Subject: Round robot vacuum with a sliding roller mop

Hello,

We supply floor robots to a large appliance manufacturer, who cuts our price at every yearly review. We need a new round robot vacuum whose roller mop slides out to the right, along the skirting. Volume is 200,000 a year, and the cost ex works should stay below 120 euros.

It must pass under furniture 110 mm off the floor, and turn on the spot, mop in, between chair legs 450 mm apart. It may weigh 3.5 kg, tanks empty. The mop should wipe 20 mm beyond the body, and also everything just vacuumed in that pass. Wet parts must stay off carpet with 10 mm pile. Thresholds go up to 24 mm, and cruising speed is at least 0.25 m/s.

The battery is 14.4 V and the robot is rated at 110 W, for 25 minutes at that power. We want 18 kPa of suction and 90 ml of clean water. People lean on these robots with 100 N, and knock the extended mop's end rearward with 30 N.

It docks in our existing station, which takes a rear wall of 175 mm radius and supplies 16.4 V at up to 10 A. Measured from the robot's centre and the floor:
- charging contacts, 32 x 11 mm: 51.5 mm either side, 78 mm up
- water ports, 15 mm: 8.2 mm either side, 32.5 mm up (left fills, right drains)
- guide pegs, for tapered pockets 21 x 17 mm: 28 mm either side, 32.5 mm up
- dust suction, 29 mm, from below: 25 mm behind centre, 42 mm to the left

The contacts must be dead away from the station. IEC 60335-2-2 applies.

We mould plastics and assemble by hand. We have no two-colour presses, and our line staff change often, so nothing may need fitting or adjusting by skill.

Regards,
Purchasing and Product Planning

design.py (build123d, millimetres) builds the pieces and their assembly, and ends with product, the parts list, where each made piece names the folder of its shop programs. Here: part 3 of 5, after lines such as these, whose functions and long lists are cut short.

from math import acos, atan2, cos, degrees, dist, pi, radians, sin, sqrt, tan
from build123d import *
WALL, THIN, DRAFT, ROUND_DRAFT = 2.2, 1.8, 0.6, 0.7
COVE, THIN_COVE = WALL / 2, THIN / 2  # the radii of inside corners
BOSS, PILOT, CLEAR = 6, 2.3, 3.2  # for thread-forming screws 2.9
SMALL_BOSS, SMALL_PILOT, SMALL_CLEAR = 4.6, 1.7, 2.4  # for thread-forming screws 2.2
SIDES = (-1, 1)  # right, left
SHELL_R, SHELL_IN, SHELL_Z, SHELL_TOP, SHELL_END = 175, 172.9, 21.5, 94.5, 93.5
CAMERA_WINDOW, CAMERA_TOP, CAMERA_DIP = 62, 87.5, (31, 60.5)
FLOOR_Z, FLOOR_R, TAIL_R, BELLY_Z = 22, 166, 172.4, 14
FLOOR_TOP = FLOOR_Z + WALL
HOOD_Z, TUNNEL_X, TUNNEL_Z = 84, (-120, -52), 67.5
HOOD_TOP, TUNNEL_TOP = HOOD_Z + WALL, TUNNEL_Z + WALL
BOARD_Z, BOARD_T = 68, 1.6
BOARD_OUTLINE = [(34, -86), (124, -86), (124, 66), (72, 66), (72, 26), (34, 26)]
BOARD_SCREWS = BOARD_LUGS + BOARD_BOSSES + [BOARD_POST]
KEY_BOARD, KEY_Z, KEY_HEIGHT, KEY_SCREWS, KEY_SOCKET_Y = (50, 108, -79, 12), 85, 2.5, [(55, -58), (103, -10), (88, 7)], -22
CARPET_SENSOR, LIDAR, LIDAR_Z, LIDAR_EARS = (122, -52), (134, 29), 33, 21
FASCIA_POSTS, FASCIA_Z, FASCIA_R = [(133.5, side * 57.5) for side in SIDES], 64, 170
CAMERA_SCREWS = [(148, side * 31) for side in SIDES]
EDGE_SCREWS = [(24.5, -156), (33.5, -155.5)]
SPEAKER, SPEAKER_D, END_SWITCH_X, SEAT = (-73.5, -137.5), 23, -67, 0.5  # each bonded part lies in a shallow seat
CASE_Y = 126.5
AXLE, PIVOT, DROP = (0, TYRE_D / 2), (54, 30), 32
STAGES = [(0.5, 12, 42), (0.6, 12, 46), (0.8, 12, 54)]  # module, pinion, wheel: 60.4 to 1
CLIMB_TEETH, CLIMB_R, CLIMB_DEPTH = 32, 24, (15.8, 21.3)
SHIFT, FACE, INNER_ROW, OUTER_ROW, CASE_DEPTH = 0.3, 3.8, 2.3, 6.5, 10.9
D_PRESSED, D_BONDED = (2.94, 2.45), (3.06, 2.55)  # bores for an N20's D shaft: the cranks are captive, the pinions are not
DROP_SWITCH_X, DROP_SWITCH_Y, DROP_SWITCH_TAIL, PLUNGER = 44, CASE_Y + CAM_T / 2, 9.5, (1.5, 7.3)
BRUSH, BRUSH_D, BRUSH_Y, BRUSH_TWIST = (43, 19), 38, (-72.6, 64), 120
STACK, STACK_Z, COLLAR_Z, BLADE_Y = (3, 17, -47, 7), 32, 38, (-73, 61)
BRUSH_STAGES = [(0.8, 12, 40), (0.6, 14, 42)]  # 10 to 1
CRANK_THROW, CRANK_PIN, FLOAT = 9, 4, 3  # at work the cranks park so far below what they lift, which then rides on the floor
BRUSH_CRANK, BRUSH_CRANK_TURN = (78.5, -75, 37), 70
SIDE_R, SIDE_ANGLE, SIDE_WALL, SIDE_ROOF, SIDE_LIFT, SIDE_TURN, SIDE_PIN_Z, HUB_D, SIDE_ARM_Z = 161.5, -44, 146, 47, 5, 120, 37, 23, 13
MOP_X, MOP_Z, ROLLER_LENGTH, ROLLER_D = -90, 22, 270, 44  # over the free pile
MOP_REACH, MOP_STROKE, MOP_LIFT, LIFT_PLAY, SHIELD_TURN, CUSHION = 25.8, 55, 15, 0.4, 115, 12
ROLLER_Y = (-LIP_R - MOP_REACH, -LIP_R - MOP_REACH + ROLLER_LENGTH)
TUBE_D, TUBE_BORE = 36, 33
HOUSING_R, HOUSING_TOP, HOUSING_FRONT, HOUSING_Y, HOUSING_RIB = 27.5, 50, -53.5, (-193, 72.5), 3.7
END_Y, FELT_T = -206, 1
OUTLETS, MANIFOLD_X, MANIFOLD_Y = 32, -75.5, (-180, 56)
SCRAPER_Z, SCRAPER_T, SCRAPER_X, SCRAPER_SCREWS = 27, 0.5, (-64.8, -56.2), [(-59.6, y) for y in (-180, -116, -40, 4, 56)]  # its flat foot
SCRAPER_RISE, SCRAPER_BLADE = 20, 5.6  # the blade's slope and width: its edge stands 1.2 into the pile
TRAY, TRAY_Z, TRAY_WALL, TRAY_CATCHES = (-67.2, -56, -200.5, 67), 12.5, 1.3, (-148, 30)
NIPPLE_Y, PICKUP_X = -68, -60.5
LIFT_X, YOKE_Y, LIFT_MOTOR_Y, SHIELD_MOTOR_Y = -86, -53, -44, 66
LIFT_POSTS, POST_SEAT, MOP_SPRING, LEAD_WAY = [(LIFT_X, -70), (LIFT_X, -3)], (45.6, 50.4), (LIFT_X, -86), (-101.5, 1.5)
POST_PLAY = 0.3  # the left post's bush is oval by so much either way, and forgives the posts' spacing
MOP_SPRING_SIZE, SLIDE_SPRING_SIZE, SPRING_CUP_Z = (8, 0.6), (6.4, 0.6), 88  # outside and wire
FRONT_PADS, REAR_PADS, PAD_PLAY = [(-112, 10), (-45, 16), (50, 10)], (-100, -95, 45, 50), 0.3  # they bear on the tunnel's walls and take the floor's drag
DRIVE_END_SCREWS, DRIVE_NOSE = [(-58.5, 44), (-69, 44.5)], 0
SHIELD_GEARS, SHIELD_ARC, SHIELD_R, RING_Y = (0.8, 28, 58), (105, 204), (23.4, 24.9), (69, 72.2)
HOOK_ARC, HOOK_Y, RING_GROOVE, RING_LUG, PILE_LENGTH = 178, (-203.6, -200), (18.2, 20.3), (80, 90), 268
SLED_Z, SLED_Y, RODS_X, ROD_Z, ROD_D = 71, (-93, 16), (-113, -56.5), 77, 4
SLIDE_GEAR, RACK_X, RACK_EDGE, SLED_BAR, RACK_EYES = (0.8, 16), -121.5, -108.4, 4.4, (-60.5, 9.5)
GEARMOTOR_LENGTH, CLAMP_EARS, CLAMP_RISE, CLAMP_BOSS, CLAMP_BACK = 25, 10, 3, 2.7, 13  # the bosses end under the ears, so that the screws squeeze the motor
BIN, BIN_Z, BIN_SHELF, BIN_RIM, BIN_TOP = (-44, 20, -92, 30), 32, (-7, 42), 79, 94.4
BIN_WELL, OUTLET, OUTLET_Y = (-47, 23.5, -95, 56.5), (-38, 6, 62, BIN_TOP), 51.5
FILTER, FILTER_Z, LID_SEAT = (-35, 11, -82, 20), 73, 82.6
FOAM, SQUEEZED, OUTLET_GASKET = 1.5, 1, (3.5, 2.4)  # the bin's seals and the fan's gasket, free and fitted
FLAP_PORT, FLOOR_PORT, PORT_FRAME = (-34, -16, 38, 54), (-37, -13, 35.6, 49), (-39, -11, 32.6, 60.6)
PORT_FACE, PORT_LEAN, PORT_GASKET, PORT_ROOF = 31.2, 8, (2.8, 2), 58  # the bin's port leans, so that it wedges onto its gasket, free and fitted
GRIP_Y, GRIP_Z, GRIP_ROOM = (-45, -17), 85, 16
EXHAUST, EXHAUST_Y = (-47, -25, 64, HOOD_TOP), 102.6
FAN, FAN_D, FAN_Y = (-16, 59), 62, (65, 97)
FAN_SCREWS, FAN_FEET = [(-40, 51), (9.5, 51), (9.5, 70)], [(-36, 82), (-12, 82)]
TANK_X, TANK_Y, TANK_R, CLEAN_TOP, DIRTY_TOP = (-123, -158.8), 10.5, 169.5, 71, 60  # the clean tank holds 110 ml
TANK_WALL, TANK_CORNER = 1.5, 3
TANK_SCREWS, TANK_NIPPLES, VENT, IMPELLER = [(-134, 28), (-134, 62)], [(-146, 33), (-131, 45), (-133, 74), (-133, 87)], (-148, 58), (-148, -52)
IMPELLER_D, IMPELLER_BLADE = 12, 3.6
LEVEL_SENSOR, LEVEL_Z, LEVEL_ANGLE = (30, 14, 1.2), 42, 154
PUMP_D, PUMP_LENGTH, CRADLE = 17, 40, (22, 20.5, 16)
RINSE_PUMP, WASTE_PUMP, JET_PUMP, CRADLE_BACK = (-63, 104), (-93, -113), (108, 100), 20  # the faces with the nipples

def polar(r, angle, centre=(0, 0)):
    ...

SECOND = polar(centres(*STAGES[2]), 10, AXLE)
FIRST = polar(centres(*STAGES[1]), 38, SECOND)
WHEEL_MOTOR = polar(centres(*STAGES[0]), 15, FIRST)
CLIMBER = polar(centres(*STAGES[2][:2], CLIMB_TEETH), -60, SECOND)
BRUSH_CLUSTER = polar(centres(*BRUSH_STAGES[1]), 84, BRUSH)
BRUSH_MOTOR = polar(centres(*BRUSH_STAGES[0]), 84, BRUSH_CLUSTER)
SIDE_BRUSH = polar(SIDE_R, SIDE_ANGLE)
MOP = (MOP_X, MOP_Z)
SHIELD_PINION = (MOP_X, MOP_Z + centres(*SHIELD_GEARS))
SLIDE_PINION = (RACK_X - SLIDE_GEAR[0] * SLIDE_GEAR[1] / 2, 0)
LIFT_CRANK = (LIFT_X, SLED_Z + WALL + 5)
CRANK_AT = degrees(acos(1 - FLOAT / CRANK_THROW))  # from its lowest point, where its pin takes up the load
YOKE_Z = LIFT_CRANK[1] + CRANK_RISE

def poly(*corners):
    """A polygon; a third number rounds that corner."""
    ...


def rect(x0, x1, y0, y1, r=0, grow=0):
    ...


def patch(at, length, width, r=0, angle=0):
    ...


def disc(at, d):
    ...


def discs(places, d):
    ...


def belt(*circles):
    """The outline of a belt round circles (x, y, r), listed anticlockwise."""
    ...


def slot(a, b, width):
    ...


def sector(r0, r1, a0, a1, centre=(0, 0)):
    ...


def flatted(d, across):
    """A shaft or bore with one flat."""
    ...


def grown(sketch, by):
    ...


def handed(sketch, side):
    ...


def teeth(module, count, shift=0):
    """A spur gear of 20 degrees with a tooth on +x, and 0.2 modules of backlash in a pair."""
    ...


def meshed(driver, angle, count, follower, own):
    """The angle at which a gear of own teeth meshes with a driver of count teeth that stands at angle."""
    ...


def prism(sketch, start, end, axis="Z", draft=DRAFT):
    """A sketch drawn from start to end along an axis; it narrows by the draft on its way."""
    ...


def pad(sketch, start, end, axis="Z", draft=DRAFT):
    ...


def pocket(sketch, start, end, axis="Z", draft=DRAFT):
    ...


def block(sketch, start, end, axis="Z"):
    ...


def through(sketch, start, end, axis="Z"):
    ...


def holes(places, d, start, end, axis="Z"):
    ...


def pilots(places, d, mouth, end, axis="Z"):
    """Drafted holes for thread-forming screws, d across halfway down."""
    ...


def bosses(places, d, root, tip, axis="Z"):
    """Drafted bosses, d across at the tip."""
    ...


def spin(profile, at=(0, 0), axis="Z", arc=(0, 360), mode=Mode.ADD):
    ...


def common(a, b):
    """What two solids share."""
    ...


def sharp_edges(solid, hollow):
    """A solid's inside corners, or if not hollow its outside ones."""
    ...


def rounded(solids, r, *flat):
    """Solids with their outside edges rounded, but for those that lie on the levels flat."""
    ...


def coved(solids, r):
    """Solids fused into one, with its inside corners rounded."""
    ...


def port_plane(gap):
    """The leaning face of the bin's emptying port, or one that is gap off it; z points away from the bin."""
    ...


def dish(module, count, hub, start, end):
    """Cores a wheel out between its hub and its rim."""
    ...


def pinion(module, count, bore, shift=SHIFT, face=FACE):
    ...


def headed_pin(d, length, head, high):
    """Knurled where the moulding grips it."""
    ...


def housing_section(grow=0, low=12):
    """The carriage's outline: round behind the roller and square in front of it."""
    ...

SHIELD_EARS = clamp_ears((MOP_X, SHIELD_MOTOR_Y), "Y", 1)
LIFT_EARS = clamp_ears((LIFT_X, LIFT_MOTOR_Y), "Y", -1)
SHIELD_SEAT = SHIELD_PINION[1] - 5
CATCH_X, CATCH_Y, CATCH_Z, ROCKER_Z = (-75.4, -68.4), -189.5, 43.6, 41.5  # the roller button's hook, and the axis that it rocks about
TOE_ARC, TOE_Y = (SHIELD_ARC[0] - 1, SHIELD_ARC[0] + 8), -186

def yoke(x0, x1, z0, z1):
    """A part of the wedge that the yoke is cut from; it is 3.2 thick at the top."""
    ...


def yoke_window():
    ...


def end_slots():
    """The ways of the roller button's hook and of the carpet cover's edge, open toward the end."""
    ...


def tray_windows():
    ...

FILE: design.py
def make_mop_housing():
    y0, y1 = HOUSING_Y
    roof = HOUSING_TOP - 2
    with BuildPart() as housing:
        block(housing_section(), y0, y1, "Y")
        add(tapered((y0, -1, 12), (y0 - 2, -1, 12), (y0 - 3, -1.4, 12)))
        room = housing_section(-2, 5)
        through(room.fillet_2d(1, [room.vertices().sort_by(Axis((0, 0, 0), (1, 1, 0)))[-1]]), y0 - 4, y1, "Y")
        through(rect(-125, -100, -200, 80), 5, 15)
        through(rect(-125, -76, ROLLER_Y[1] + 0.1, 80), 5, 60)
        grooves = [p for k in range(22) for y in [y0 + 9 + k * HOUSING_RIB] for p in ((HOUSING_R + 0.2, y - 0.8), (HOUSING_R - 0.3, y - 0.2), (HOUSING_R - 0.3, y + 0.2), (HOUSING_R + 0.2, y + 0.8))]
        spin([*grooves, (HOUSING_R + 1, grooves[-1][1]), (HOUSING_R + 1, grooves[0][1])], MOP, "Y", (89, 181), Mode.SUBTRACT)
        # pads that slide on the tunnel's walls
        pad([rect(HOUSING_FRONT - 1, TUNNEL_X[1] - PAD_PLAY, y - width / 2, y + width / 2) for y, width in FRONT_PADS], 12, 34)
        pad([rect(TUNNEL_X[0] + PAD_PLAY, MOP_X - HOUSING_R + 1.6, y - 1, y + 1) for y in REAR_PADS], 15, 30)
        # seats for the posts and the spring, and the yoke that the crank lifts
        block(discs(LIFT_POSTS, 9.4), *POST_SEAT)
        holes(LIFT_POSTS, LIFT_POST[0] - 0.05, *POST_SEAT)
        block(disc(MOP_SPRING, MOP_SPRING_SIZE[0] + 2.8), roof + 0.4, POST_SEAT[1] + 2.5)
        holes([MOP_SPRING], MOP_SPRING_SIZE[0] + 0.4, POST_SEAT[1], POST_SEAT[1] + 2.5)
        add(yoke(LIFT_X - CRANK_THROW - 6.6, LIFT_X + 6.8, 41.5, YOKE_Z + 2.8) - prism(housing_section(-1), y0, y1, "Y", 0)[0])
        add(yoke_window(), mode=Mode.SUBTRACT)
        # seat for the carpet cover's gearmotor
        block([patch((MOP_X, SHIELD_MOTOR_Y - y), 9, 1.8) for y in (5, 21)], roof + 0.4, SHIELD_SEAT)
        for ear in SHIELD_EARS:
            add(prism(disc(ear, SMALL_BOSS), SHIELD_SEAT + CLAMP_BOSS, 43, draft=-DRAFT)[0] - prism(housing_section(-1), y0, y1, "Y", 0)[0])
        pilots(SHIELD_EARS, SMALL_PILOT, SHIELD_SEAT + CLAMP_BOSS, roof + 0.8)
        # scraper bosses, water inlet, waste pick-up, and lugs for the drive end
        bosses(SCRAPER_SCREWS, SMALL_BOSS, roof + 0.5, SCRAPER_Z + SCRAPER_T)
        pad([rect(x + 1.5, HOUSING_FRONT - 1.4, y - 0.8, y + 0.8) for x, y in SCRAPER_SCREWS], roof + 0.5, SCRAPER_Z + SCRAPER_T)
        pilots(SCRAPER_SCREWS, SMALL_PILOT, SCRAPER_Z, roof - 1.5)
        spin([(0, roof + 1), (2.1, roof + 1), (1.9, HOUSING_TOP + 5), (0, HOUSING_TOP + 5)], [(MANIFOLD_X, NIPPLE_Y), (PICKUP_X, NIPPLE_Y)])
        pad(disc((PICKUP_X, NIPPLE_Y), 6.2), roof + 0.5, 16)
        pocket(disc((PICKUP_X, NIPPLE_Y), 3.4), 16, roof - 1)
        pilots([(MANIFOLD_X, NIPPLE_Y), (PICKUP_X, NIPPLE_Y)], 1.9, roof - 2, HOUSING_TOP + 5)
        pad([rect(x - 2.1, x + ahead, y1 - 7, y1 + 0.5) for (x, _), ahead in zip(DRIVE_END_SCREWS, (3.5, 2.1))], roof + 0.5, 41.5)
        through(rect(-80, -50, y1, 80), 5, 60)
        holes(DRIVE_END_SCREWS, SMALL_PILOT, y1 - 7.5, y1, "Y")
        block([patch((MANIFOLD_X + side * 4.2, y), 1.2, 20) for side in SIDES for y in (-160, -100, -25, 30)], roof - 0.8, roof + 0.2)  # ribs locate the manifold
        # a bar for the roller button's hook, a toe that carries the carpet cover's far end, and windows for the drip tray's barbs
        block(rect(CATCH_X[0] - 1.9, CATCH_X[1] + 1.9, CATCH_Y - 3, CATCH_Y), CATCH_Z - THIN, roof + 0.2)
        toe = sector(ROLLER_D / 2 + 0.3, HOUSING_R - 1.8, TOE_ARC[0] - 5, TOE_ARC[1], MOP) - rect(MOP_X - 2.2, MOP_X + 9, 0, 60)
        block(toe, y0 + 1, TOE_Y, "Y")
        add(end_slots() + tray_windows(), mode=Mode.SUBTRACT)
        holes([(-84, -133)], 5, HOUSING_TOP - 0.7, 60)
        through([disc((-83.5, -186), 12.4), slot((-57.5, -176), (-50, -176), 9)], HOUSING_TOP - 0.2, 60)
    return housing.part


def tapered(*sections):
    """A loft through the carriage's outline; each section is (y, grow, lower edge)."""
    return Solid.make_loft([(Plane.XZ.offset(-y) * housing_section(grow, low)).outer_wire() for y, grow, low in sections], ruled=True)


def rocker_plan(grow=0):
    """The roller button's lever: an arm up from the button, a bar that twists at both ends, and a riser for the hook."""
    z = ROCKER_Z
    return (rect(MOP_X - 3.5, MOP_X + 3.5, MOP_Z + 6, z, 0, grow) + rect(MOP_X - 9 + grow, CATCH_X[1] + 5.5 - grow, z - 1.6, z + 1.6, 0, grow) + rect(MOP_X - 3.5, CATCH_X[1], z - 3, z, 0, grow)
            + rect(*CATCH_X, z, CATCH_Z + 1.6, 0, grow))


def rocker_feet(grow=0):
    return [rect(x, x + 4, ROCKER_Z - 3.4, ROCKER_Z + 1.6, 0, grow) for x in (MOP_X - 13, CATCH_X[1] + 5.5)]


def make_end_cover():
    """Goes onto the housing's spigot and carries the roller's idle end; the roller button's hook locks it."""
    y0 = HOUSING_Y[0]
    inner, cup = END_Y + THIN, END_Y + 3
    with BuildPart() as cover:
        add(tapered((y0, 0.35, 12), (y0 - 5, 0.29, 12.06), (END_Y + 1, -0.9, 12.14), (END_Y, -1.7, 12.2)))
        add(tapered((y0, -0.5, 5), (y0 - 0.7, -0.85, 5), (y0 - 4.4, -0.9, 5), (inner, -2.3, 5)), mode=Mode.SUBTRACT)
        pocket(poly((-125, 5), (-90, 5), (-90, 10), (-118, 15), (-125, 15)), END_Y - 1, y0 + 1, "Y")
        block(end_disc(), END_Y - FELT_T + 0.2, inner, "Y")
        spin([(0, inner), (10.2, inner), (10.1, cup + 1.5), (5.2, cup + 1.5), (5.1, BEARING_Y), (4.05, BEARING_Y), (4, BEARING_Y + 5), (3.7, BEARING_Y + 5.4), (0, BEARING_Y + 5.4)], MOP, "Y")
        spin([(0, END_Y - 1), (8.6, END_Y - 1), (8.5, cup), (2.5, cup), (2.3, BEARING_Y + 3.6), (0, BEARING_Y + 3.6)], MOP, "Y", mode=Mode.SUBTRACT)
        spin([(SHIELD_R[0] - 1.8, inner), (SHIELD_R[0] - 0.2, inner), (SHIELD_R[0] - 0.3, HOOK_Y[1] - 1.4), (SHIELD_R[0] - 0.7, HOOK_Y[1] - 0.7), (SHIELD_R[0] - 1.7, HOOK_Y[1] - 0.7)], MOP, "Y", (125, 196))  # a lip for the carpet cover's hook
        # under the felt: a window for the button's lever, and seats for its feet
        through(rocker_plan(0.4), END_Y - 1, cup + 2, "Y")
        rear_foot, front_foot = rocker_feet(0.1)
        through([rear_foot, front_foot + Pos(0.6, 0) * front_foot], END_Y - 1, END_Y + THIN / 2, "Y")  # the front one has room for the button's gate scar
        # the seam round the lower front corner
        x, z = CORNER
        through([rect(x + 0.1, x + 0.6, 5, z - 0.1), rect(x + 0.1, HOUSING_FRONT + 1, z - 0.6, z - 0.1)], END_Y - 1, END_Y + 0.3, "Y")
        through(poly((HOUSING_FRONT - 2.2, END_Y), (HOUSING_FRONT - 1.4, END_Y + 1), (HOUSING_FRONT - 0.25, y0 - 5), (HOUSING_FRONT - 0.2, y0), (HOUSING_FRONT + 2, y0), (HOUSING_FRONT + 2, END_Y)), z - 0.6, z - 0.1)
    return cover.part


BEARING_Y, PLUG_INSET = -197.5, 2
CORNER = (-69.8, 36.5)


def end_disc():
    """The smooth lower part of the end cover."""
    return belt((*MOP, 19.8), (-116, 17.4, 1.4)) - poly((-130, 5), (-112, 5), (-112, 14.7), (-99, 14.7), (-96, 22), (-60, 22), (-60, 50), (-130, 50))


def make_felt():
    with BuildPart() as felt:
        shape = housing_section(-1.9) - poly((-130, 5), (-50, 5), (-50, CORNER[1]), CORNER, (CORNER[0], 22.3), (-96.2, 22.3), (-99.2, 15), (-112, 15), (-130, 20.3)) - disc(MOP, 17.4)
        block(shape, END_Y, END_Y - FELT_T, "Y")
    return felt.part


def make_roller_button():
    """Welded into the end cover by two feet. Pressed in 1.5 with 5 N, it rocks and lifts its square hook off the housing's bar; only the disc shows."""
    inner, top = END_Y + THIN, CATCH_Z + 1.6
    with BuildPart() as button:
        spin([(0, END_Y - FELT_T), (7.6, END_Y - FELT_T), (8, END_Y - 0.6), (8, END_Y + 0.6), (0, END_Y + 0.6)], MOP, "Y")
        block(rocker_plan(), END_Y, inner, "Y")
        block(rocker_feet(), END_Y, END_Y + THIN / 2, "Y")
        hook = poly((inner, top), (inner, CATCH_Z - 0.2), (CATCH_Y - 3.2, CATCH_Z), (CATCH_Y + 0.2, CATCH_Z), (CATCH_Y + 0.2, CATCH_Z - 1), (CATCH_Y + 0.8, CATCH_Z - 1), (CATCH_Y + 3.4, top - 0.9), (CATCH_Y + 3.4, top - 0.2))
        add(common(prism(hook, CATCH_X[0] - 1, CATCH_X[1] + 1, "X", 0), prism(rect(*CATCH_X, 30, 60), inner, CATCH_Y + 4, "Y")))
    return button.part


ROLLER_MOTOR_SCREWS = [(MOP_X + way * 8.5, MOP_Z) for way in SIDES]


def make_drive_end():
    """The left end, with the tube that holds the gearmotor inside the roller."""
    y1, nose = HOUSING_Y[1], DRIVE_NOSE
    with BuildPart() as end:
        block(belt((*MOP, 19.5), (HOUSING_FRONT - 3, 15, 3), (HOUSING_FRONT - 3.4, 47, 3), (-72, 46, 3)), y1, y1 + THIN, "Y")
        spin([(0, y1), (16.38, y1), (16.33, RING_Y[0]), (15.5, RING_Y[0]), (14.7, nose + 1), (13.9, nose), (5.6, nose), (5.55, nose - 3), (0, nose - 3)], MOP, "Y")
        spin([(0, y1 + 2), (13.6, y1 + 2), (12.8, nose + 2), (3.7, nose + 2), (3.6, nose - 0.5), (4.42, nose - 0.5), (4.42, nose - 4), (0, nose - 4)], MOP, "Y", mode=Mode.SUBTRACT)
        block(sector(RING_GROOVE[0] + 0.3, RING_GROOVE[1] - 0.3, *RING_LUG, MOP), y1, y1 - 1.4, "Y")  # stops the carpet cover both ways
        holes(ROLLER_MOTOR_SCREWS, CLEAR, nose - 1, nose + 3, "Y")
        holes(DRIVE_END_SCREWS, SMALL_CLEAR, y1, y1 + THIN, "Y")
    return end.part


def lobes(grow=0):
    return poly(*(p for a in range(0, 360, 90) for p in ((*polar(11.5 + grow, a - 15), 1.8), (*polar(11.5 + grow, a + 15), 1.8), (*polar(4.6 + grow, a + 45), 1))))


COUPLING_Y = (DRIVE_NOSE - 4, DRIVE_NOSE - 10)


COUPLING_BORE, COUPLING_HOLES = flatted(4.05, 3.55), [disc(polar(7.6, a), 2.4) for a in range(0, 360, 90)]


def make_coupling():
    with BuildPart() as coupling:
        block(lobes(), 0, COUPLING_Y[0] - COUPLING_Y[1])
        through([COUPLING_BORE, *COUPLING_HOLES], 0, COUPLING_Y[0] - COUPLING_Y[1])
    return coupling.part


def make_roller_bush():
    """Bonded into the roller's left end; it runs wet on the drive end's tube."""
    with BuildPart() as bush:
        spin([(15.9, 0), (TUBE_BORE / 2 - 0.03, 0), (TUBE_BORE / 2 - 0.09, 5), (15.62, 5), (15.66, 0.6)])
    return bush.part


def make_grommet():
    """Shuts the motor's tube and grips its two leads."""
    with BuildPart() as grommet:
        block(disc((0, 0), 27.8) - disc((0, 8), 2.6), 0, 3)
    return grommet.part


def make_roller_socket():
    with BuildPart() as socket:
        spin([(0, 0), (TUBE_BORE / 2 - 0.03, 0), (TUBE_BORE / 2 - 0.03, 3), (TUBE_BORE / 2 - 0.12, 9), (TUBE_BORE / 2 - 1.7, 9), (TUBE_BORE / 2 - 1.85, 3), (0, 3)])
        through(lobes(0.2), 0, 3)
        pocket(lobes(0.7), 0, 1.2, draft=30)
    return socket.part


def make_roller_plug():
    """Bonded just inside the roller's end; the seat takes a bearing 688."""
    seat = BEARING_Y - ROLLER_Y[0] - PLUG_INSET
    r = TUBE_BORE / 2
    with BuildPart() as plug:
        spin([(8.4, 0), (r - 0.03, 0), (r - 0.03, 3), (r - 0.12, 9), (r - 1.7, 9), (r - 1.85, THIN, THIN_COVE), (10, THIN, THIN_COVE), (9.9, seat + 6.4), (6.5, seat + 6.4), (6.5, seat + 5), (7.95, seat + 5), (7.99, seat), (8.1, 0.4)])
    return plug.part


def make_roller_tube():
    with BuildPart() as tube:
        block(disc((0, 0), TUBE_D) - disc((0, 0), TUBE_BORE), 0, ROLLER_LENGTH)
    return tube.part


def make_roller_pile():
    with BuildPart() as pile:
        block(sector(TUBE_D / 2, ROLLER_D / 2, 90.5, 449.5), 0, PILE_LENGTH)
    return pile.part


SHIELD_AT, SHIELD_LENGTH = SHIELD_ARC[1] - HOOK_ARC / 2 - 90, RING_Y[1] - HOOK_Y[0]


def make_carpet_cover():
    """At the far end a hook rides on the end cover's lip."""
    start, end = (angle - SHIELD_AT for angle in SHIELD_ARC)
    with BuildPart() as shield:
        block(sector(*SHIELD_R, start, end), 0, SHIELD_LENGTH)
        block(sector(*SHIELD_R, end - HOOK_ARC, start), SHIELD_LENGTH, RING_Y[1] - HOOK_Y[1])
    return shield.part


def make_cover_ring():
    """Toothed where its pinion runs, and plain where the carpet cover is bonded on."""
    module, _, count = SHIELD_GEARS
    width, face = RING_Y[1] - RING_Y[0], 2.8
    with BuildPart() as ring:
        block(teeth(module, count) & sector(5, 30, -40.3, 102.4), 0, face)
        block(disc((0, 0), ROLLER_D - 6) + sector(5, ROLLER_D / 2, -40.3, SHIELD_ARC[0]), 0, face)  # cut back where it faces the floor
        block(sector(18, SHIELD_R[0] - 0.02, *SHIELD_ARC), 0, face)
        block(disc((0, 0), 36.4), face, width)
        pocket(disc((0, 0), 33.05), 0, width)
        first, last = RING_LUG[0] - SHIELD_TURN, RING_LUG[1]  # the drive end's lug runs in the first groove
        through([sector(*RING_GROOVE, first, last), sector(*RING_GROOVE, last + 8, SHIELD_ARC[1] - 5)], 0, 1.4)
    return ring.part


def make_cover_pinion():
    with BuildPart() as gear:
        add(pinion(*SHIELD_GEARS[:2], flatted(*D_BONDED), 0))
        dish(*SHIELD_GEARS[:2], 7, 0, 2)
    return gear.part


def make_manifold():
    """A trough welded under the housing's roof; it wets the roller through its outlets."""
    (y0, y1), top = MANIFOLD_Y, HOUSING_TOP - 2
    with BuildPart() as manifold:
        pad(slot((MANIFOLD_X, y0), (MANIFOLD_X, y1), 7), top, top - 4.4)
        pocket(slot((MANIFOLD_X, y0), (MANIFOLD_X, y1), 4), top, top - 3)
        holes([(MANIFOLD_X, y0 + k * (y1 - y0) / (OUTLETS - 1)) for k in range(OUTLETS)], 1, top - 5, top)
    return manifold.part


SCRAPER_Y = (ROLLER_Y[0] + 3, ROLLER_Y[1] - 3)


def scraper_foot(x0):
    """With the slots that strain the water on its way into the tray."""
    taken = [y for _, y in SCRAPER_SCREWS] + [NIPPLE_Y]
    slots = [patch((SCRAPER_X[0] + 1.8, y), 1, 9) for y in range(-192, 60, 12) if all(abs(y - other) > 9 for other in taken)]
    return rect(x0, SCRAPER_X[1], *SCRAPER_Y) - slots - discs(SCRAPER_SCREWS, SMALL_CLEAR) - disc((PICKUP_X, NIPPLE_Y), 6)


def make_scraper():
    """The roller's front runs down onto the blade, and the water runs down the blade."""
    t, bend = SCRAPER_T, (SCRAPER_X[0], SCRAPER_Z + 2 * SCRAPER_T)
    with BuildPart() as scraper:
        block(scraper_foot(SCRAPER_X[0]), SCRAPER_Z, SCRAPER_Z + t)
        blade = patch(polar(SCRAPER_BLADE / 2, 180 - SCRAPER_RISE, polar(1.5 * t, 270 - SCRAPER_RISE, bend)), SCRAPER_BLADE, t, 0, -SCRAPER_RISE)
        block([sector(t, 2 * t, 270 - SCRAPER_RISE, 270, bend), blade], *SCRAPER_Y, "Y")
    return scraper.part


def make_drip_tray():
    """Clicks up under the scraper, with both ends free; the screws' heads keep its barbs in the housing's windows."""
    rear, front, _, _ = TRAY
    with BuildPart() as tray:
        pad(rect(*TRAY, 2), SCRAPER_Z, TRAY_Z)
        pocket(rect(*TRAY, 0.7, -TRAY_WALL), SCRAPER_Z, TRAY_Z + 1.5)
        for y in TRAY_CATCHES:
            block(poly((front - 0.5, SCRAPER_Z - 3.4), (front + 1.1, SCRAPER_Z - 2.65), (front + 1.1, SCRAPER_Z - 2.2), (front - 0.1, SCRAPER_Z), (front - 0.5, SCRAPER_Z)), y - 4, y + 4, "Y")
        pad([rect(rear + 0.8, PICKUP_X - 1.4, NIPPLE_Y + way * 2.8, NIPPLE_Y + way * 4) for way in SIDES], TRAY_Z + 1, SCRAPER_Z - 3)  # two ribs locate it on the pick-up tube
    return tray.part


LIFT_POST = (5, 31.4, 9, 1)  # shank, length, head, head's height


def make_lift_post():
    return headed_pin(*LIFT_POST)


def coil(size, length):
    d, wire = size
    with BuildPart() as spring:
        block(disc((0, 0), d) - disc((0, 0), d - 2 * wire), 0, length)
    return spring.part


SLIDE_SPRING_Y = (SLED_Y[0] + 3.7, RACK_EYES[0] - 1.5)


def make_mop_spring():
    """Adds 2.7 N to the carriage's weight on the floor."""
    return coil(MOP_SPRING_SIZE, SPRING_CUP_Z - POST_SEAT[1])


def make_slide_spring():
    """The rack pushes the sled out through it: a wall pushes the mop back with 6 to 11 N."""
    return coil(SLIDE_SPRING_SIZE, SLIDE_SPRING_Y[1] - SLIDE_SPRING_Y[0])


SLED_EYES = [disc((RODS_X[0], ROD_Z), ROD_D + 0.25), slot((RODS_X[1] - 0.3, ROD_Z), (RODS_X[1] + 0.3, ROD_Z), ROD_D + 0.25)]  # the oval ones forgive the rods' spacing


def make_sled():
    """Runs on the two rods; it has the bushes for the carriage's posts, the spring's cup and the lift motor's seat."""
    (y0, y1), top = SLED_Y, SLED_Z + WALL
    lugs = [(x, y) for x in RODS_X for y in (y0 + SLED_BAR / 2, y1 - SLED_BAR / 2)]
    cup = MOP_SPRING_SIZE[0] / 2 + 0.3
    with BuildPart() as sled:
        block(rect(RODS_X[0] - 4.5, RODS_X[1] + 4, y0, y1, 1) - rect(-130, RACK_EDGE + 0.3, y0 + SLED_BAR, y1 - SLED_BAR), SLED_Z, top)
        pad([patch(at, 7.8, 3) for at in lugs], top, ROD_Z + 3.8)
        through(SLED_EYES, y0, y1, "Y")
        low = POST_SEAT[1] + MOP_LIFT + LIFT_PLAY
        spin([(0, low), (4.6, low), (4.7, SLED_Z), (4.7, top), (4.55, 84), (0, 84)], LIFT_POSTS)
        waist = LIFT_POST[0] / 2 + 0.07
        bore, (x, y) = [(waist + 0.4, low), (waist + 0.05, low + 0.4), (waist, SLED_Z), (waist + 0.14, 84)], LIFT_POSTS[1]
        spin([(0, low), *bore, (0, 84)], [LIFT_POSTS[0], (x, y - POST_PLAY), (x, y + POST_PLAY)], mode=Mode.SUBTRACT)
        through(poly(*((x + side * r, z) for side in SIDES for r, z in bore[::side])), y - POST_PLAY, y + POST_PLAY, "Y")
        pad(disc(MOP_SPRING, 2 * cup + 3.4), top, SPRING_CUP_Z + THIN)
        pocket(disc(MOP_SPRING, 2 * cup + 0.3), SLED_Z, SPRING_CUP_Z)
        pad([patch((END_SWITCH_X, y), 1.6, 9) for y in SLED_Y], SLED_Z, SLED_Z + 4.6)  # flags for the end switches
        bosses(LIFT_EARS, SMALL_BOSS, top, top + CLAMP_BOSS)
        pilots(LIFT_EARS, SMALL_PILOT, top + CLAMP_BOSS, SLED_Z)
        through([rect(LIFT_X - CRANK_THROW - 7.4, LIFT_X + 7.6, YOKE_Y - 4.6, LIFT_MOTOR_Y + 7, 1), rect(-79, -58, NIPPLE_Y - 6, NIPPLE_Y + 6, 2), patch(LEAD_WAY, 5.2, 17, 1.5)], SLED_Z, top)
    return sled.part


def make_rack():
    """Rides on the rear rod between the sled's end bars, with two skids on the tunnel's roof."""
    y0, y1, top = SLED_Y[0] + SLED_BAR + CUSHION, SLED_Y[1] - SLED_BAR, SLED_Z + WALL
    module = SLIDE_GEAR[0]
    pitch, lean = pi * module, tan(radians(20))
    flanks = [p for k in range(-25, 4) for y in [(k + 0.5) * pitch] for p in ((RACK_X + 1.25 * module, y - pitch / 4 + 0.04 - 1.25 * module * lean), (RACK_X - module, y - pitch / 4 + 0.04 + module * lean),
                                                                              (RACK_X - module, y + pitch / 4 - 0.04 - module * lean), (RACK_X + 1.25 * module, y + pitch / 4 - 0.04 + 1.25 * module * lean))]
    with BuildPart() as rack:
        block(rect(RACK_X + 2, RACK_EDGE, y0, y1), SLED_Z, top)
        block(poly(*flanks, (RACK_X + 3.4, flanks[-1][1]), (RACK_X + 3.4, flanks[0][1])), SLED_Z, SLED_Z + FACE)
        block([rect(x, x + 1.4, *RACK_EYES) for x in (RACK_X + 3.6, RACK_EDGE - 1.8)], TUNNEL_TOP + 0.2, SLED_Z)
        pad([patch((RODS_X[0], y), 7.8, 3) for y in RACK_EYES], top, ROD_Z + 3.8)
        through(SLED_EYES[0], y0, y1, "Y")
    return rack.part


def make_slide_pinion():
    return pinion(*SLIDE_GEAR, flatted(*D_BONDED), 0)


# ================================================================ air and water
BIN_CATCHES = [(BIN[0], -31), (BIN[1], -31)]


def make_bin():
    """Deep at the back, with a shelf over the brush deck and a chimney that keeps the dust in."""
    _, x1, _, y1 = BIN
    step, shelf = BIN_SHELF
    with BuildPart() as box:
        sx0, _, sy0, sy1 = STACK
        pad(rect(*BIN, 4), BIN_RIM, BIN_Z)
        add(rounded(prism(rect(step, 30, -100, 40), BIN_Z, shelf), THIN_COVE, BIN_Z), mode=Mode.SUBTRACT)
        fillet(box.faces().sort_by(Axis.Z)[0].edges(), THIN + THIN_COVE)
        room = prism(rect(*BIN, 2.2, -THIN), BIN_RIM, BIN_Z + THIN)[0] - rounded(prism(rect(step - THIN, 30, -100, 40), BIN_Z, shelf + THIN), THIN + THIN_COVE, BIN_Z)
        add(rounded(room.solids(), THIN_COVE, BIN_RIM), mode=Mode.SUBTRACT)
        pad(rect(sx0 - 1.5, x1 + 1, sy0 - 1.5, sy1 + 1.5, 2.4) & rect(*BIN, 0, -1.4), shelf + 1, 62)
        fillet([edge for edge in sharp_edges(box.solid(), True) if (edge @ 0.5).Z < 61], 0.7)
        pocket(rect(sx0, x1 - 2.7, sy0, sy1, THIN_COVE), shelf, 62)
        for (x, y), way in zip(BIN_CATCHES, SIDES):  # a squeeze on the long walls frees both barbs
            block(poly((x - way * 0.5, BIN_RIM - 2), (x + way, BIN_RIM - 2), (x + way, BIN_RIM - 1.5), (x, BIN_RIM), (x - way * 0.5, BIN_RIM)), y - 6, y + 6, "Y")
        through(rect(*FLAP_PORT, 2), y1 - 4, y1 + 1, "Y")
        # a frame round the flap, whose leaning face meets the duct's gasket
        frame = prism(rect(*PORT_FRAME, 2.5), y1 - 1.7, y1 + 8, "Y")[0] - prism(rect(*PORT_FRAME, 0.6, -2.2), y1 + 8, y1 - 1.7, "Y")[0]
        add(common(frame, port_plane(0) * prism(patch((0, 0), 200, 200), 0, -50, draft=0)[0]))
        fillet([edge for edge in sharp_edges(box.solid(), True) if (edge @ 0.5).Y > y1 - 1.7], 0.5)
    return box.part


def make_flap():
    """Bonded along its top edge; the station's suction draws it open."""
    x0, x1, z0, z1 = FLAP_PORT
    with BuildPart() as flap:
        block(rect(x0 - 2, x1 + 2, z0 - 2, z1 + 3.4, 2), 0, 1)
    return flap.part


def make_flap_plate():
    """Bonded to the flap below its hinge, it spans the port and bears the fan's vacuum."""
    x0, x1, z0, z1 = FLAP_PORT
    with BuildPart() as plate:
        block(rect(x0 - 1.8, x1 + 1.8, z0 - 1.8, z1 - 1.5, 2), 0, 1)
    return plate.part


def make_port_gasket():
    x0, x1, z0, z1 = PORT_FRAME
    with BuildPart() as gasket:
        block(rect(x0, x1, -z0, -z1, 2, 1) - rect(x0, x1, -z0, -z1, 0.6, -2.5), -PORT_GASKET[0], 0)
    return gasket.part


def make_filter_holder():
    with BuildPart() as holder:
        under, top, ledge = BIN_RIM + SQUEEZED, LID_SEAT - SQUEEZED, FILTER_Z - SQUEEZED
        add(coved(prism(rect(*BIN, 4), under, top, draft=0) + prism(rect(*FILTER, 2.7, 1.9), under, ledge - 1.6), 0.8))
        add(rounded(prism(rect(*FILTER, 1.1, 0.3), top, ledge), 0.8, top), mode=Mode.SUBTRACT)
        x0, x1, y0, y1 = FILTER
        step = (y1 - y0 - 4) / 3
        through([rect(x0 + 3, x1 - 3, y0 + 3 + k * step, y0 + 1 + (k + 1) * step, 1) for k in range(3)], ledge - 2, ledge)
    return holder.part


def make_rim_seal():
    """One lies on each face of the filter holder's rim."""
    with BuildPart() as seal:
        block(rect(*BIN, 4) - rect(*BIN, 1, -3.5), 0, FOAM)
    return seal.part


def make_filter_seal():
    with BuildPart() as seal:
        block(rect(*FILTER, 0.5, -0.6) - rect(*FILTER, 1, -3), 0, FOAM)
    return seal.part


def make_bin_lid():
    """The clean-air room over the filter, and the hood that leads it to the fan."""
    x0, x1, y0, y1 = BIN
    ox0, ox1, oz0, oz1 = OUTLET
    seat, grip = LID_SEAT, BIN_WELL[0] + GRIP_ROOM + 1
    with BuildPart() as lid:
        pad(rect(*BIN, 6, 2.1), BIN_RIM - 5, BIN_TOP)
        pad(rect(ox0, ox1, oz0, oz1 - 0.2, 2), y1 + 0.1, OUTLET_Y, "Y")
        pocket(rect(*BIN, 4.3, 0.5), oz0 - 1, seat)
        room = prism(rect(*BIN, 3, -1), seat, BIN_TOP - THIN)[0] - prism(rect(x0 - 8, grip + 1.6, GRIP_Y[0] - 1.6, GRIP_Y[1] + 1.6, 3.6), BIN_TOP - 1, GRIP_Z - 1.6)
        add(rounded(room.solids(), THIN_COVE, seat, GRIP_Z - 1.6), mode=Mode.SUBTRACT)
        add(rounded(prism(rect(ox0, ox1, oz0, oz1 - 0.2, 0, -THIN), OUTLET_Y + 1, y1 + 2.1, "Y"), THIN_COVE), mode=Mode.SUBTRACT)
        pocket(rect(ox0 + 2.5, ox1 - 2.5, seat + 0.6, BIN_TOP - 2.3), y1 + 3.2, y1 - 2, "Y")
        for x, y in BIN_CATCHES:
            through(rect(y - 6.4, y + 6.4, BIN_RIM - 2, BIN_RIM + 0.6), x - 3, x + 3, "X")
        pad([patch((x + way * 1.2, y), 2, 6) for x, way in zip(FILTER[:2], (1, -1)) for y in (FILTER[2] + 8, FILTER[3] - 14)], BIN_TOP - 1, seat)  # ribs hold the filter down
        # a finger recess at the back, and opposite it a ledge over the deck's recess
        add(rounded(prism(rect(x0 - 8, grip, *GRIP_Y, 2), BIN_TOP, GRIP_Z), 0.8, BIN_TOP), mode=Mode.SUBTRACT)
        block(rect(x1 + 1.5, x1 + 5, *GRIP_Y), BIN_TOP - THIN, BIN_TOP)
        through([rect(x1 - 8, x1 + 1, -48, -14, 2), rect(-30, 2, y0 + 1, y0 + 7, 1)], BIN_TOP - 0.6, BIN_TOP)
    return lid.part


def make_outlet_gasket():
    with BuildPart() as gasket:
        block(rect(*OUTLET, 2) - rect(*OUTLET, 1, -3), OUTLET_Y + OUTLET_GASKET[1] - OUTLET_GASKET[0], OUTLET_Y + OUTLET_GASKET[1], "Y")
    return gasket.part


DUCT = (-44.5, 13.5, 45, 91.6)


def make_fan_duct():
    x0, x1, z0, z1 = OUTLET
    start = OUTLET_Y + OUTLET_GASKET[1]
    with BuildPart() as duct:
        block(rect(*DUCT, 3) + rect(*OUTLET, 2), start, start + THIN, "Y")
        pad(rect(*DUCT, 3), start + THIN, FAN_Y[0], "Y")
        add(rounded(prism(rect(*DUCT, 1.2, -THIN), FAN_Y[0] + 1, start + THIN, "Y"), THIN_COVE), mode=Mode.SUBTRACT)
        bosses(FAN_SCREWS, 5.6, start + THIN, FAN_Y[0], "Y")
        pilots(FAN_SCREWS, CLEAR + 0.1, FAN_Y[0], start, "Y")
        through(rect(x0 + 3, x1 - 3, z0 + 3, z1 - 5, 1), start, start + THIN, "Y")
    return duct.part


def make_fan_pad():
    """Squeezed to 2 mm, where the fan's feet meet their collars."""
    with BuildPart() as mat:
        block(slot(*FAN_FEET, 14), FLOOR_TOP, FLOOR_TOP + 2.5)
        holes(FAN_FEET, 5.8, FLOOR_TOP, FLOOR_TOP + 2.5)
    return mat.part


def make_fan_buffer():
    """Between the fan's tail and the left hood, it takes the gasket's thrust."""
    with BuildPart() as buffer:
        block(disc((0, 0), 18), 0, 3)
    return buffer.part


def make_exhaust_sleeve():
    """Seals the fan's outlet to its notch in the left hood: the air leaves by the side vent and the wheel's opening."""
    with BuildPart() as sleeve:
        block(rect(*EXHAUST, 0.5) - rect(*EXHAUST, 0.5, -1.6), FAN_Y[1] - 0.4, EXHAUST_Y, "Y")
    return sleeve.part


def make_muffler():
    """Open-cell foam that breaks the fan's jet and holds back fine dust."""
    with BuildPart() as foam:
        block(rect(*EXHAUST, 0.5, -1.4), EXHAUST_Y - 5, EXHAUST_Y, "Y")
    return foam.part


def tank_plan(side, grow=0):
    front, back = TANK_X
    corners = [(front, TANK_Y, TANK_CORNER), (front, 116.5, TANK_CORNER), *(polar(TANK_R, angle) for angle in (143.5, 150.5, 157.5)), (*polar(TANK_R, 165), TANK_CORNER), (back, 41.5), (back, TANK_Y, TANK_CORNER)]
    plan = poly(*corners)
    return handed(grown(plan, grow) if grow else plan, side)


def tank(side, top):
    screws = [(x, side * y) for x, y in TANK_SCREWS]
    with BuildPart() as vessel:
        add(rounded(prism(tank_plan(side), top, FLOOR_TOP), 1.5 * TANK_WALL, top))
        add(rounded(prism(tank_plan(side, -TANK_WALL), top, FLOOR_TOP + TANK_WALL), TANK_WALL / 2, top), mode=Mode.SUBTRACT)
        bosses(screws, BOSS, FLOOR_TOP + 1, FLOOR_TOP + 11.3)
        pilots(screws, PILOT, FLOOR_TOP, FLOOR_TOP + 9.7)
    return vessel.part


def tank_lid(side, top, nipples, dips):
    """Welded onto its tank, with a locating rim inside; the last nipples have dip tubes."""
    places = [(x, side * y) for x, y in nipples]
    block(tank_plan(side), top, top + THIN)
    block(tank_plan(side, -1.6) - tank_plan(side, -2.8), top - 1.5, top)
    spin([(0, top + 1), (2.1, top + 1), (1.9, top + 6), (0, top + 6)], places)
    pad(discs(places[-dips:], 8.4), top, FLOOR_TOP + 4)
    pocket(discs(places[-dips:], 5), FLOOR_TOP + 4, top - 1)
    pilots(places, 1.9, top - 2, top + 6)


def make_clean_tank():
    return tank(1, CLEAN_TOP)


def make_clean_lid():
    with BuildPart() as lid:
        tank_lid(1, CLEAN_TOP, TANK_NIPPLES[:1] + TANK_NIPPLES[2:], 2)
        holes([VENT], 1.5, CLEAN_TOP, CLEAN_TOP + THIN)
    return lid.part


def make_dirty_box():
    return tank(-1, DIRTY_TOP)


IMPELLER_SCREWS, STIRRER_FLANGE = [(IMPELLER[0], IMPELLER[1] + way * 9.5) for way in SIDES], 8


def make_dirty_lid():
    with BuildPart() as lid:
        tank_lid(-1, DIRTY_TOP, TANK_NIPPLES[1:3] + TANK_NIPPLES[:1], 1)
        bosses(IMPELLER_SCREWS, SMALL_BOSS, DIRTY_TOP + 1, DIRTY_TOP + STIRRER_FLANGE)
        pilots(IMPELLER_SCREWS, SMALL_PILOT, DIRTY_TOP + STIRRER_FLANGE, DIRTY_TOP + 1.5)
        holes([IMPELLER], 6, DIRTY_TOP, DIRTY_TOP + THIN)
    return lid.part

def make_impeller():
    with BuildPart() as impeller:
        block(disc((0, 0), IMPELLER_D), 0, 1.2)
        pad([disc((0, 0), 5)], 1, 7)
        pad([patch(polar((IMPELLER_D - IMPELLER_BLADE) / 2 - 0.2, a), IMPELLER_BLADE, 1.1, 0, a) for a in range(0, 360, 90)], 1, 5.5)
        holes([(0, 0)], 1.95, 1.2, 7)
    return impeller.part


def make_pump_cradle():
    width, height, length = CRADLE
    with BuildPart() as cradle:
        block(patch((0, 0), width, height, 2) - disc((0, 0), 0.97 * PUMP_D), 0, length)
    return cradle.part


def board(plan, screws):
    with BuildPart() as laminate:
        block(plan, 0, BOARD_T)
        holes(screws, SMALL_CLEAR, 0, BOARD_T)
    return laminate.part


def make_main_board():
    return board(poly(*((*corner, 2) for corner in BOARD_OUTLINE)), BOARD_SCREWS)


def make_key_board():
    return board(rect(*KEY_BOARD, 2), KEY_SCREWS)


def pan_screw(d, length, head, high, tip):
    with BuildPart() as screw:
        spin([(0, -length), (tip[0] / 2, -length), (d / 2, tip[1] - length), (d / 2, 0), (head / 2, 0), (head / 2, high, high * 0.45), (0, high)])
        through([patch((0, 0), head / 2, head / 8), patch((0, 0), head / 8, head / 2)], high / 2, high)
    return screw.part


def ring(bore, outside, width):
    with BuildPart() as part:
        block(disc((0, 0), outside) - disc((0, 0), bore), 0, width)
    return part.part


def dowel(d, length):
    with BuildPart() as pin:
        spin([(0, 0), (d / 2 - 0.2, 0), (d / 2, 0.2), (d / 2, length - 0.2), (d / 2 - 0.2, length), (0, length)])
    return pin.part


def tapped(places, d, pitch, start, end):
    return [{"male": False, "d": d, "pitch": pitch, "from": [*at, start], "to": [*at, end]} for at in places]


def pair(spacing):
    return [(way * spacing / 2, 0) for way in SIDES]


def motor_case(section, length, boss, shaft, spacing, thread):
    """A motor's fixed part: its face is z = 0, with two tapped holes in it."""
    with BuildPart() as case:
        block(section, -length, 0)
        block(disc((0, 0), boss[0]), 0, boss[1])
        holes([(0, 0)], shaft + 0.06, -length, boss[1])
        holes(pair(spacing), thread, -4.5, 0)
    return case.part


def motor_shaft(d, inner, length, flat=0):
    with BuildPart() as shaft:
        block(disc((0, 0), d), -inner, length)
        if flat:
            through(rect(-d, d, flat - d / 2, d), min(length - 5.6, 3), length)
    return shaft.part


def make_wheel_motor():
    with BuildPart() as case:
        add(motor_case(disc((0, 0), 24.4), 30.8, (6.4, 1.6), 2, 17, 3))
        block(disc((0, 0), 22) - disc((0, 0), 3), -31.8, -30.8)  # the Hall sensors' board
    return case.part


def make_gearmotor():
    with BuildPart() as case:
        add(motor_case(patch((0, 0), 12, 10, 1.5), GEARMOTOR_LENGTH, (4, 0.7), 3, 9, 1.6))
        block(disc((0, 0), 9), -GEARMOTOR_LENGTH - 3.5, -GEARMOTOR_LENGTH)  # the encoder's cap
    return case.part


def make_wheel_rotor():
    with BuildPart() as rotor:
        add(motor_shaft(2, 33.6, OUTER_ROW + FACE))
        block(disc((0, 0), 12), -33.6, -32.1)  # magnet disc
    return rotor.part


def make_side_spindle():
    length = SIDE_ROOF + WALL - SIDE_PIN_Z
    with BuildPart() as shaft:
        add(motor_shaft(3, 8, length + 2.4))
        holes([(0, length)], 1.5, -2, 2, "X")
    return shaft.part


def make_stirrer_motor():
    with BuildPart() as case:
        block(disc((0, 0), 13), THIN + 0.8, 22)
        block(disc((0, 0), 5.8), 0, THIN + 0.8)
        block(slot((0, -9.5), (0, 9.5), 5), STIRRER_FLANGE, STIRRER_FLANGE + 1)
        holes([(0, -9.5), (0, 9.5)], SMALL_CLEAR, STIRRER_FLANGE, STIRRER_FLANGE + 1)
        holes([(0, 0)], 2.06, 0, 20)
    return case.part


def make_fan():
    (y0, y1), z = FAN_Y, FAN[1]
    with BuildPart() as fan:
        block(rect(*DUCT, 3), y0, y0 + 2, "Y")
        block(disc(FAN, FAN_D), y0 + 2, y1 - 12, "Y")
        block(disc(FAN, 28), y1 - 12, y1, "Y")
        block(rect(*EXHAUST), y0 + 2, y1, "Y")
        block(discs(FAN_SCREWS, 6), y0, y0 + 8, "Y")
        block([patch(at, 11, 6) for at in FAN_FEET], FLOOR_TOP + 2, z - 20)
        holes([FAN], 42, y0 + 3, y1 - 15, "Y")
        through(rect(*EXHAUST, 0, -1.8), y0 + 3, y1, "Y")
        holes([FAN], 23, y0, y0 + 3, "Y")
        holes([FAN], 3.06, y0, y1 - 2, "Y")
        holes(FAN_SCREWS, 3, y0, y0 + 6.5, "Y")
        holes(FAN_FEET, 3, FLOOR_TOP + 2, FLOOR_TOP + 9)
    return fan.part


def make_fan_rotor():
    y0, y1 = FAN_Y
    with BuildPart() as rotor:
        block(disc(FAN, 3), y0 + 5, y1 - 2.1, "Y")
        block(disc(FAN, 40), y1 - 17, y1 - 15.5, "Y")
        block([patch(polar(13, a, FAN), 13, 1, 0, a + 30) for a in range(0, 360, 40)], y0 + 4, y1 - 17, "Y")
    return rotor.part


def make_pump():
    with BuildPart() as pump:
        block(disc((0, 0), PUMP_D), -PUMP_LENGTH, 0)
        block(discs(pair(9), 3.6), 0, 4)
        holes(pair(9), 2, -2, 4)
    return pump.part


def make_hose_tee():
    with BuildPart() as tee:
        block(patch((0, 0), 5, 5), -2.5, 2.5)
        for start, axis in ((-7, "Y"), (0, "X")):
            block(disc((0, 0), 3.6), start, 7, axis)
        for start, axis in ((-7, "Y"), (0, "X")):
            holes([(0, 0)], 2 if axis == "Y" else 1.8, start, 7, axis)
    return tee.part


def box_unit(length, width, height, r):
    with BuildPart() as unit:
        block(patch((0, 0), length, width, r), 0, height)
    return unit.part


def puck(d, height):
    with BuildPart() as unit:
        block(disc((0, 0), d), 0, height)
    return unit.part


def make_lidar():
    with BuildPart() as base:
        block(disc((0, 0), 35), 0, 14)
        block(slot(*pair(2 * LIDAR_EARS), 7), 0, 2)
        holes(pair(2 * LIDAR_EARS), CLEAR, 0, 2)
        holes([(0, 0)], 10.1, 4, 14)
    return base.part


def make_lidar_head():
    with BuildPart() as head:
        block(disc((0, 0), 10), 4.05, 14.5)
        block(disc((0, 0), 31), 14.5, 29.5)
        holes([(way * 4.5, 22) for way in SIDES], 7, 12, 17, "X")
    return head.part


def make_camera():
    z = FASCIA_Z + 2
    with BuildPart() as camera:
        block(poly((142, -26.8), (165.5, -26.8), (169.5, -12), (169.5, 12), (165.5, 26.8), (142, 26.8)), z, CAMERA_TOP - 0.6)
        block(slot(*CAMERA_SCREWS, 6), FASCIA_Z + 7, FASCIA_Z + 8.6)
        holes(CAMERA_SCREWS, SMALL_CLEAR, z, z + 8)
        through([disc((-6, 76), 6), slot((2, 76), (8, 76), 5), slot((-6, 84), (6, 84), 2)], 168.5, 171, "X")  # lens, structured light, fill lamp
    return camera.part


def make_edge_sensor():
    with BuildPart() as sensor:
        block(disc((0, 0), 2 * FLOOR_R - 6) & rect(19, 40, -180, -152), FLOOR_TOP, 37)
        block(rect(14, 70, -153.5, -152), FLOOR_TOP + 2, 80)
        add(common(prism(rect(19, 57, 37.5, 73.5, 2.5), -152, -175, "Y", 0), prism(disc((0, 0), 340.6), 30, 80, draft=0)))
        holes(EDGE_SCREWS, 3, FLOOR_TOP, FLOOR_TOP + 7)
    return sensor.part


def make_dock_receiver():
    with BuildPart() as receiver:
        block(sector(SHELL_IN - 4, SHELL_IN - 0.5, 170.5, 189.5), 70, 79.5)
    return receiver.part


def optical_switch(gap):
    with BuildPart() as switch:
        block(patch((0, 0), 5, gap + 5), 0, 7)
        through(patch((0, 0), 5, gap), 1, 7)
    return switch.part


def make_port_valve():
    """Water passes from its flange toward its bill, along z."""
    with BuildPart() as valve:
        spin([(1.6, -1.5), (4.75, -1.5), (4.75, 1.5), (3, 1.5), (3, -0.5), (2.2, -0.5), (0.9, 1.3), (0.4, 1.3)])
    return valve.part


def make_drop_switch():
    """The swing arm's cam presses its plunger in while the robot stands on its wheels or climbs a step."""
    with BuildPart() as switch:
        block(rect(-3, 3, -DROP_SWITCH_TAIL, 3.3), 0, 6)
        holes([(0, 0)], 1.6, 0, 3.3)
    return switch.part


def make_power_switch():
    with BuildPart() as switch:
        block(patch((0, 1.5), 6, 13), 0, 4.5)
        through(patch((0, 1.5), 4.1, 7), 2, 4.5)
    return switch.part


def make_reset_switch():
    with BuildPart() as switch:
        block(patch((0, 0), 6, 6), 0, 3.5)
        holes([(0, 0)], 3.6, 2, 3.5)
    return switch.part


def make_filter():
    x0, x1, y0, y1 = FILTER
    with BuildPart() as pack:
        block(rect(*FILTER, 0.8), FILTER_Z, LID_SEAT)
        through([rect(x0 + 2, x1 - 2, y, y + 1.5) for y in range(y0 + 3, y1 - 3, 3)], FILTER_Z + 1.5, LID_SEAT)
    return pack.part


# ================================================================ places
FLIP = Rot(180, 0, 0)


def at_y(point, y, way=-1, angle=0):
    """A piece on an axis along Y through point (x, z), with its own z along way."""
    return Pos(0, y, 0) * Plane.XZ.location * Pos(*point[:2]) * Rot(0, 0, angle) * (FLIP if way > 0 else Location())


def in_case(side, point, depth, angle=0, way=1):
    """A piece of a drive module, depth outward of its case's back; way 1 turns its own z outward."""
    return at_y(point, side * (CASE_Y + depth), side * way, angle)


def down(places, z):
    return [Pos(x, y, z) for x, y, *_ in places]


def up(places, z):
    return [Pos(x, y, z) * FLIP for x, y in places]


SECOND_AT = meshed(AXLE, 0, STAGES[2][2], SECOND, STAGES[2][1])
FIRST_AT = meshed(SECOND, SECOND_AT, STAGES[1][2], FIRST, STAGES[1][1])
PINION_AT = meshed(FIRST, FIRST_AT, STAGES[0][2], WHEEL_MOTOR, STAGES[0][1])
CLIMBER_AT = meshed(SECOND, SECOND_AT, STAGES[2][1], CLIMBER, CLIMB_TEETH) % (360 / CLIMB_TEETH)
CLUSTER_AT = meshed(BRUSH, 0, BRUSH_STAGES[1][2], BRUSH_CLUSTER, BRUSH_STAGES[1][1])
BRUSH_PINION_AT = meshed(BRUSH_CLUSTER, CLUSTER_AT, BRUSH_STAGES[0][2], BRUSH_MOTOR, BRUSH_STAGES[0][1])
SHIELD_PINION_AT = meshed(MOP, 0, SHIELD_GEARS[2], SHIELD_PINION, SHIELD_GEARS[1])

BRUSH_LIFTER = Plane(BRUSH_CRANK, x_dir=(0, -1, 0), z_dir=(-1, 0, 0)).location
MOP_LIFTER = at_y(LIFT_CRANK, LIFT_MOTOR_Y)
SHIELD_MOTOR = at_y(SHIELD_PINION, SHIELD_MOTOR_Y, 1)
SLIDE_MOTOR = Pos(*SLIDE_PINION, TUNNEL_Z)
SIDE_MOTOR = Pos(*SIDE_BRUSH, SIDE_ROOF + WALL) * FLIP
PUMP_Z, JET_PUMP_Z = TUNNEL_TOP - SEAT + CRADLE[1] / 2, FLOOR_TOP + PUMP_LENGTH + 1
PUMPS = [Pos(*at, PUMP_Z) * Rot(0, 0, angle) * Rot(90, 0, 0) for at, angle in ((RINSE_PUMP, 0), (WASTE_PUMP, -90))] + [Pos(*JET_PUMP, JET_PUMP_Z)]
CRANKED = [place * Rot(0, 0, -CRANK_AT) for place in (BRUSH_LIFTER, MOP_LIFTER)]
DRAG_SEAT = Rot(0, 0, SIDE_ANGLE) * Pos(SIDE_WALL, 0, FLOOR_Z) * Rot(0, 90 + DRAFT, 0) * Pos(-11, 0)
FLAP_SEAT = Pos(0, BIN[3], BIN_RIM) * Rot(-DRAFT, 0, 0) * Pos(0, 1, -BIN_RIM) * Plane.XZ.location
LEVEL_SEATS = [Rot(0, 0, side * LEVEL_ANGLE) * Pos(TANK_R * cos(radians(3.5)), 0, top) * Rot(0, 90 + DRAFT, 0) * Pos(top - LEVEL_Z, 0) for side, top in zip(SIDES, (DIRTY_TOP, CLEAN_TOP))]
NAMES = {-1: "right", 1: "left"}
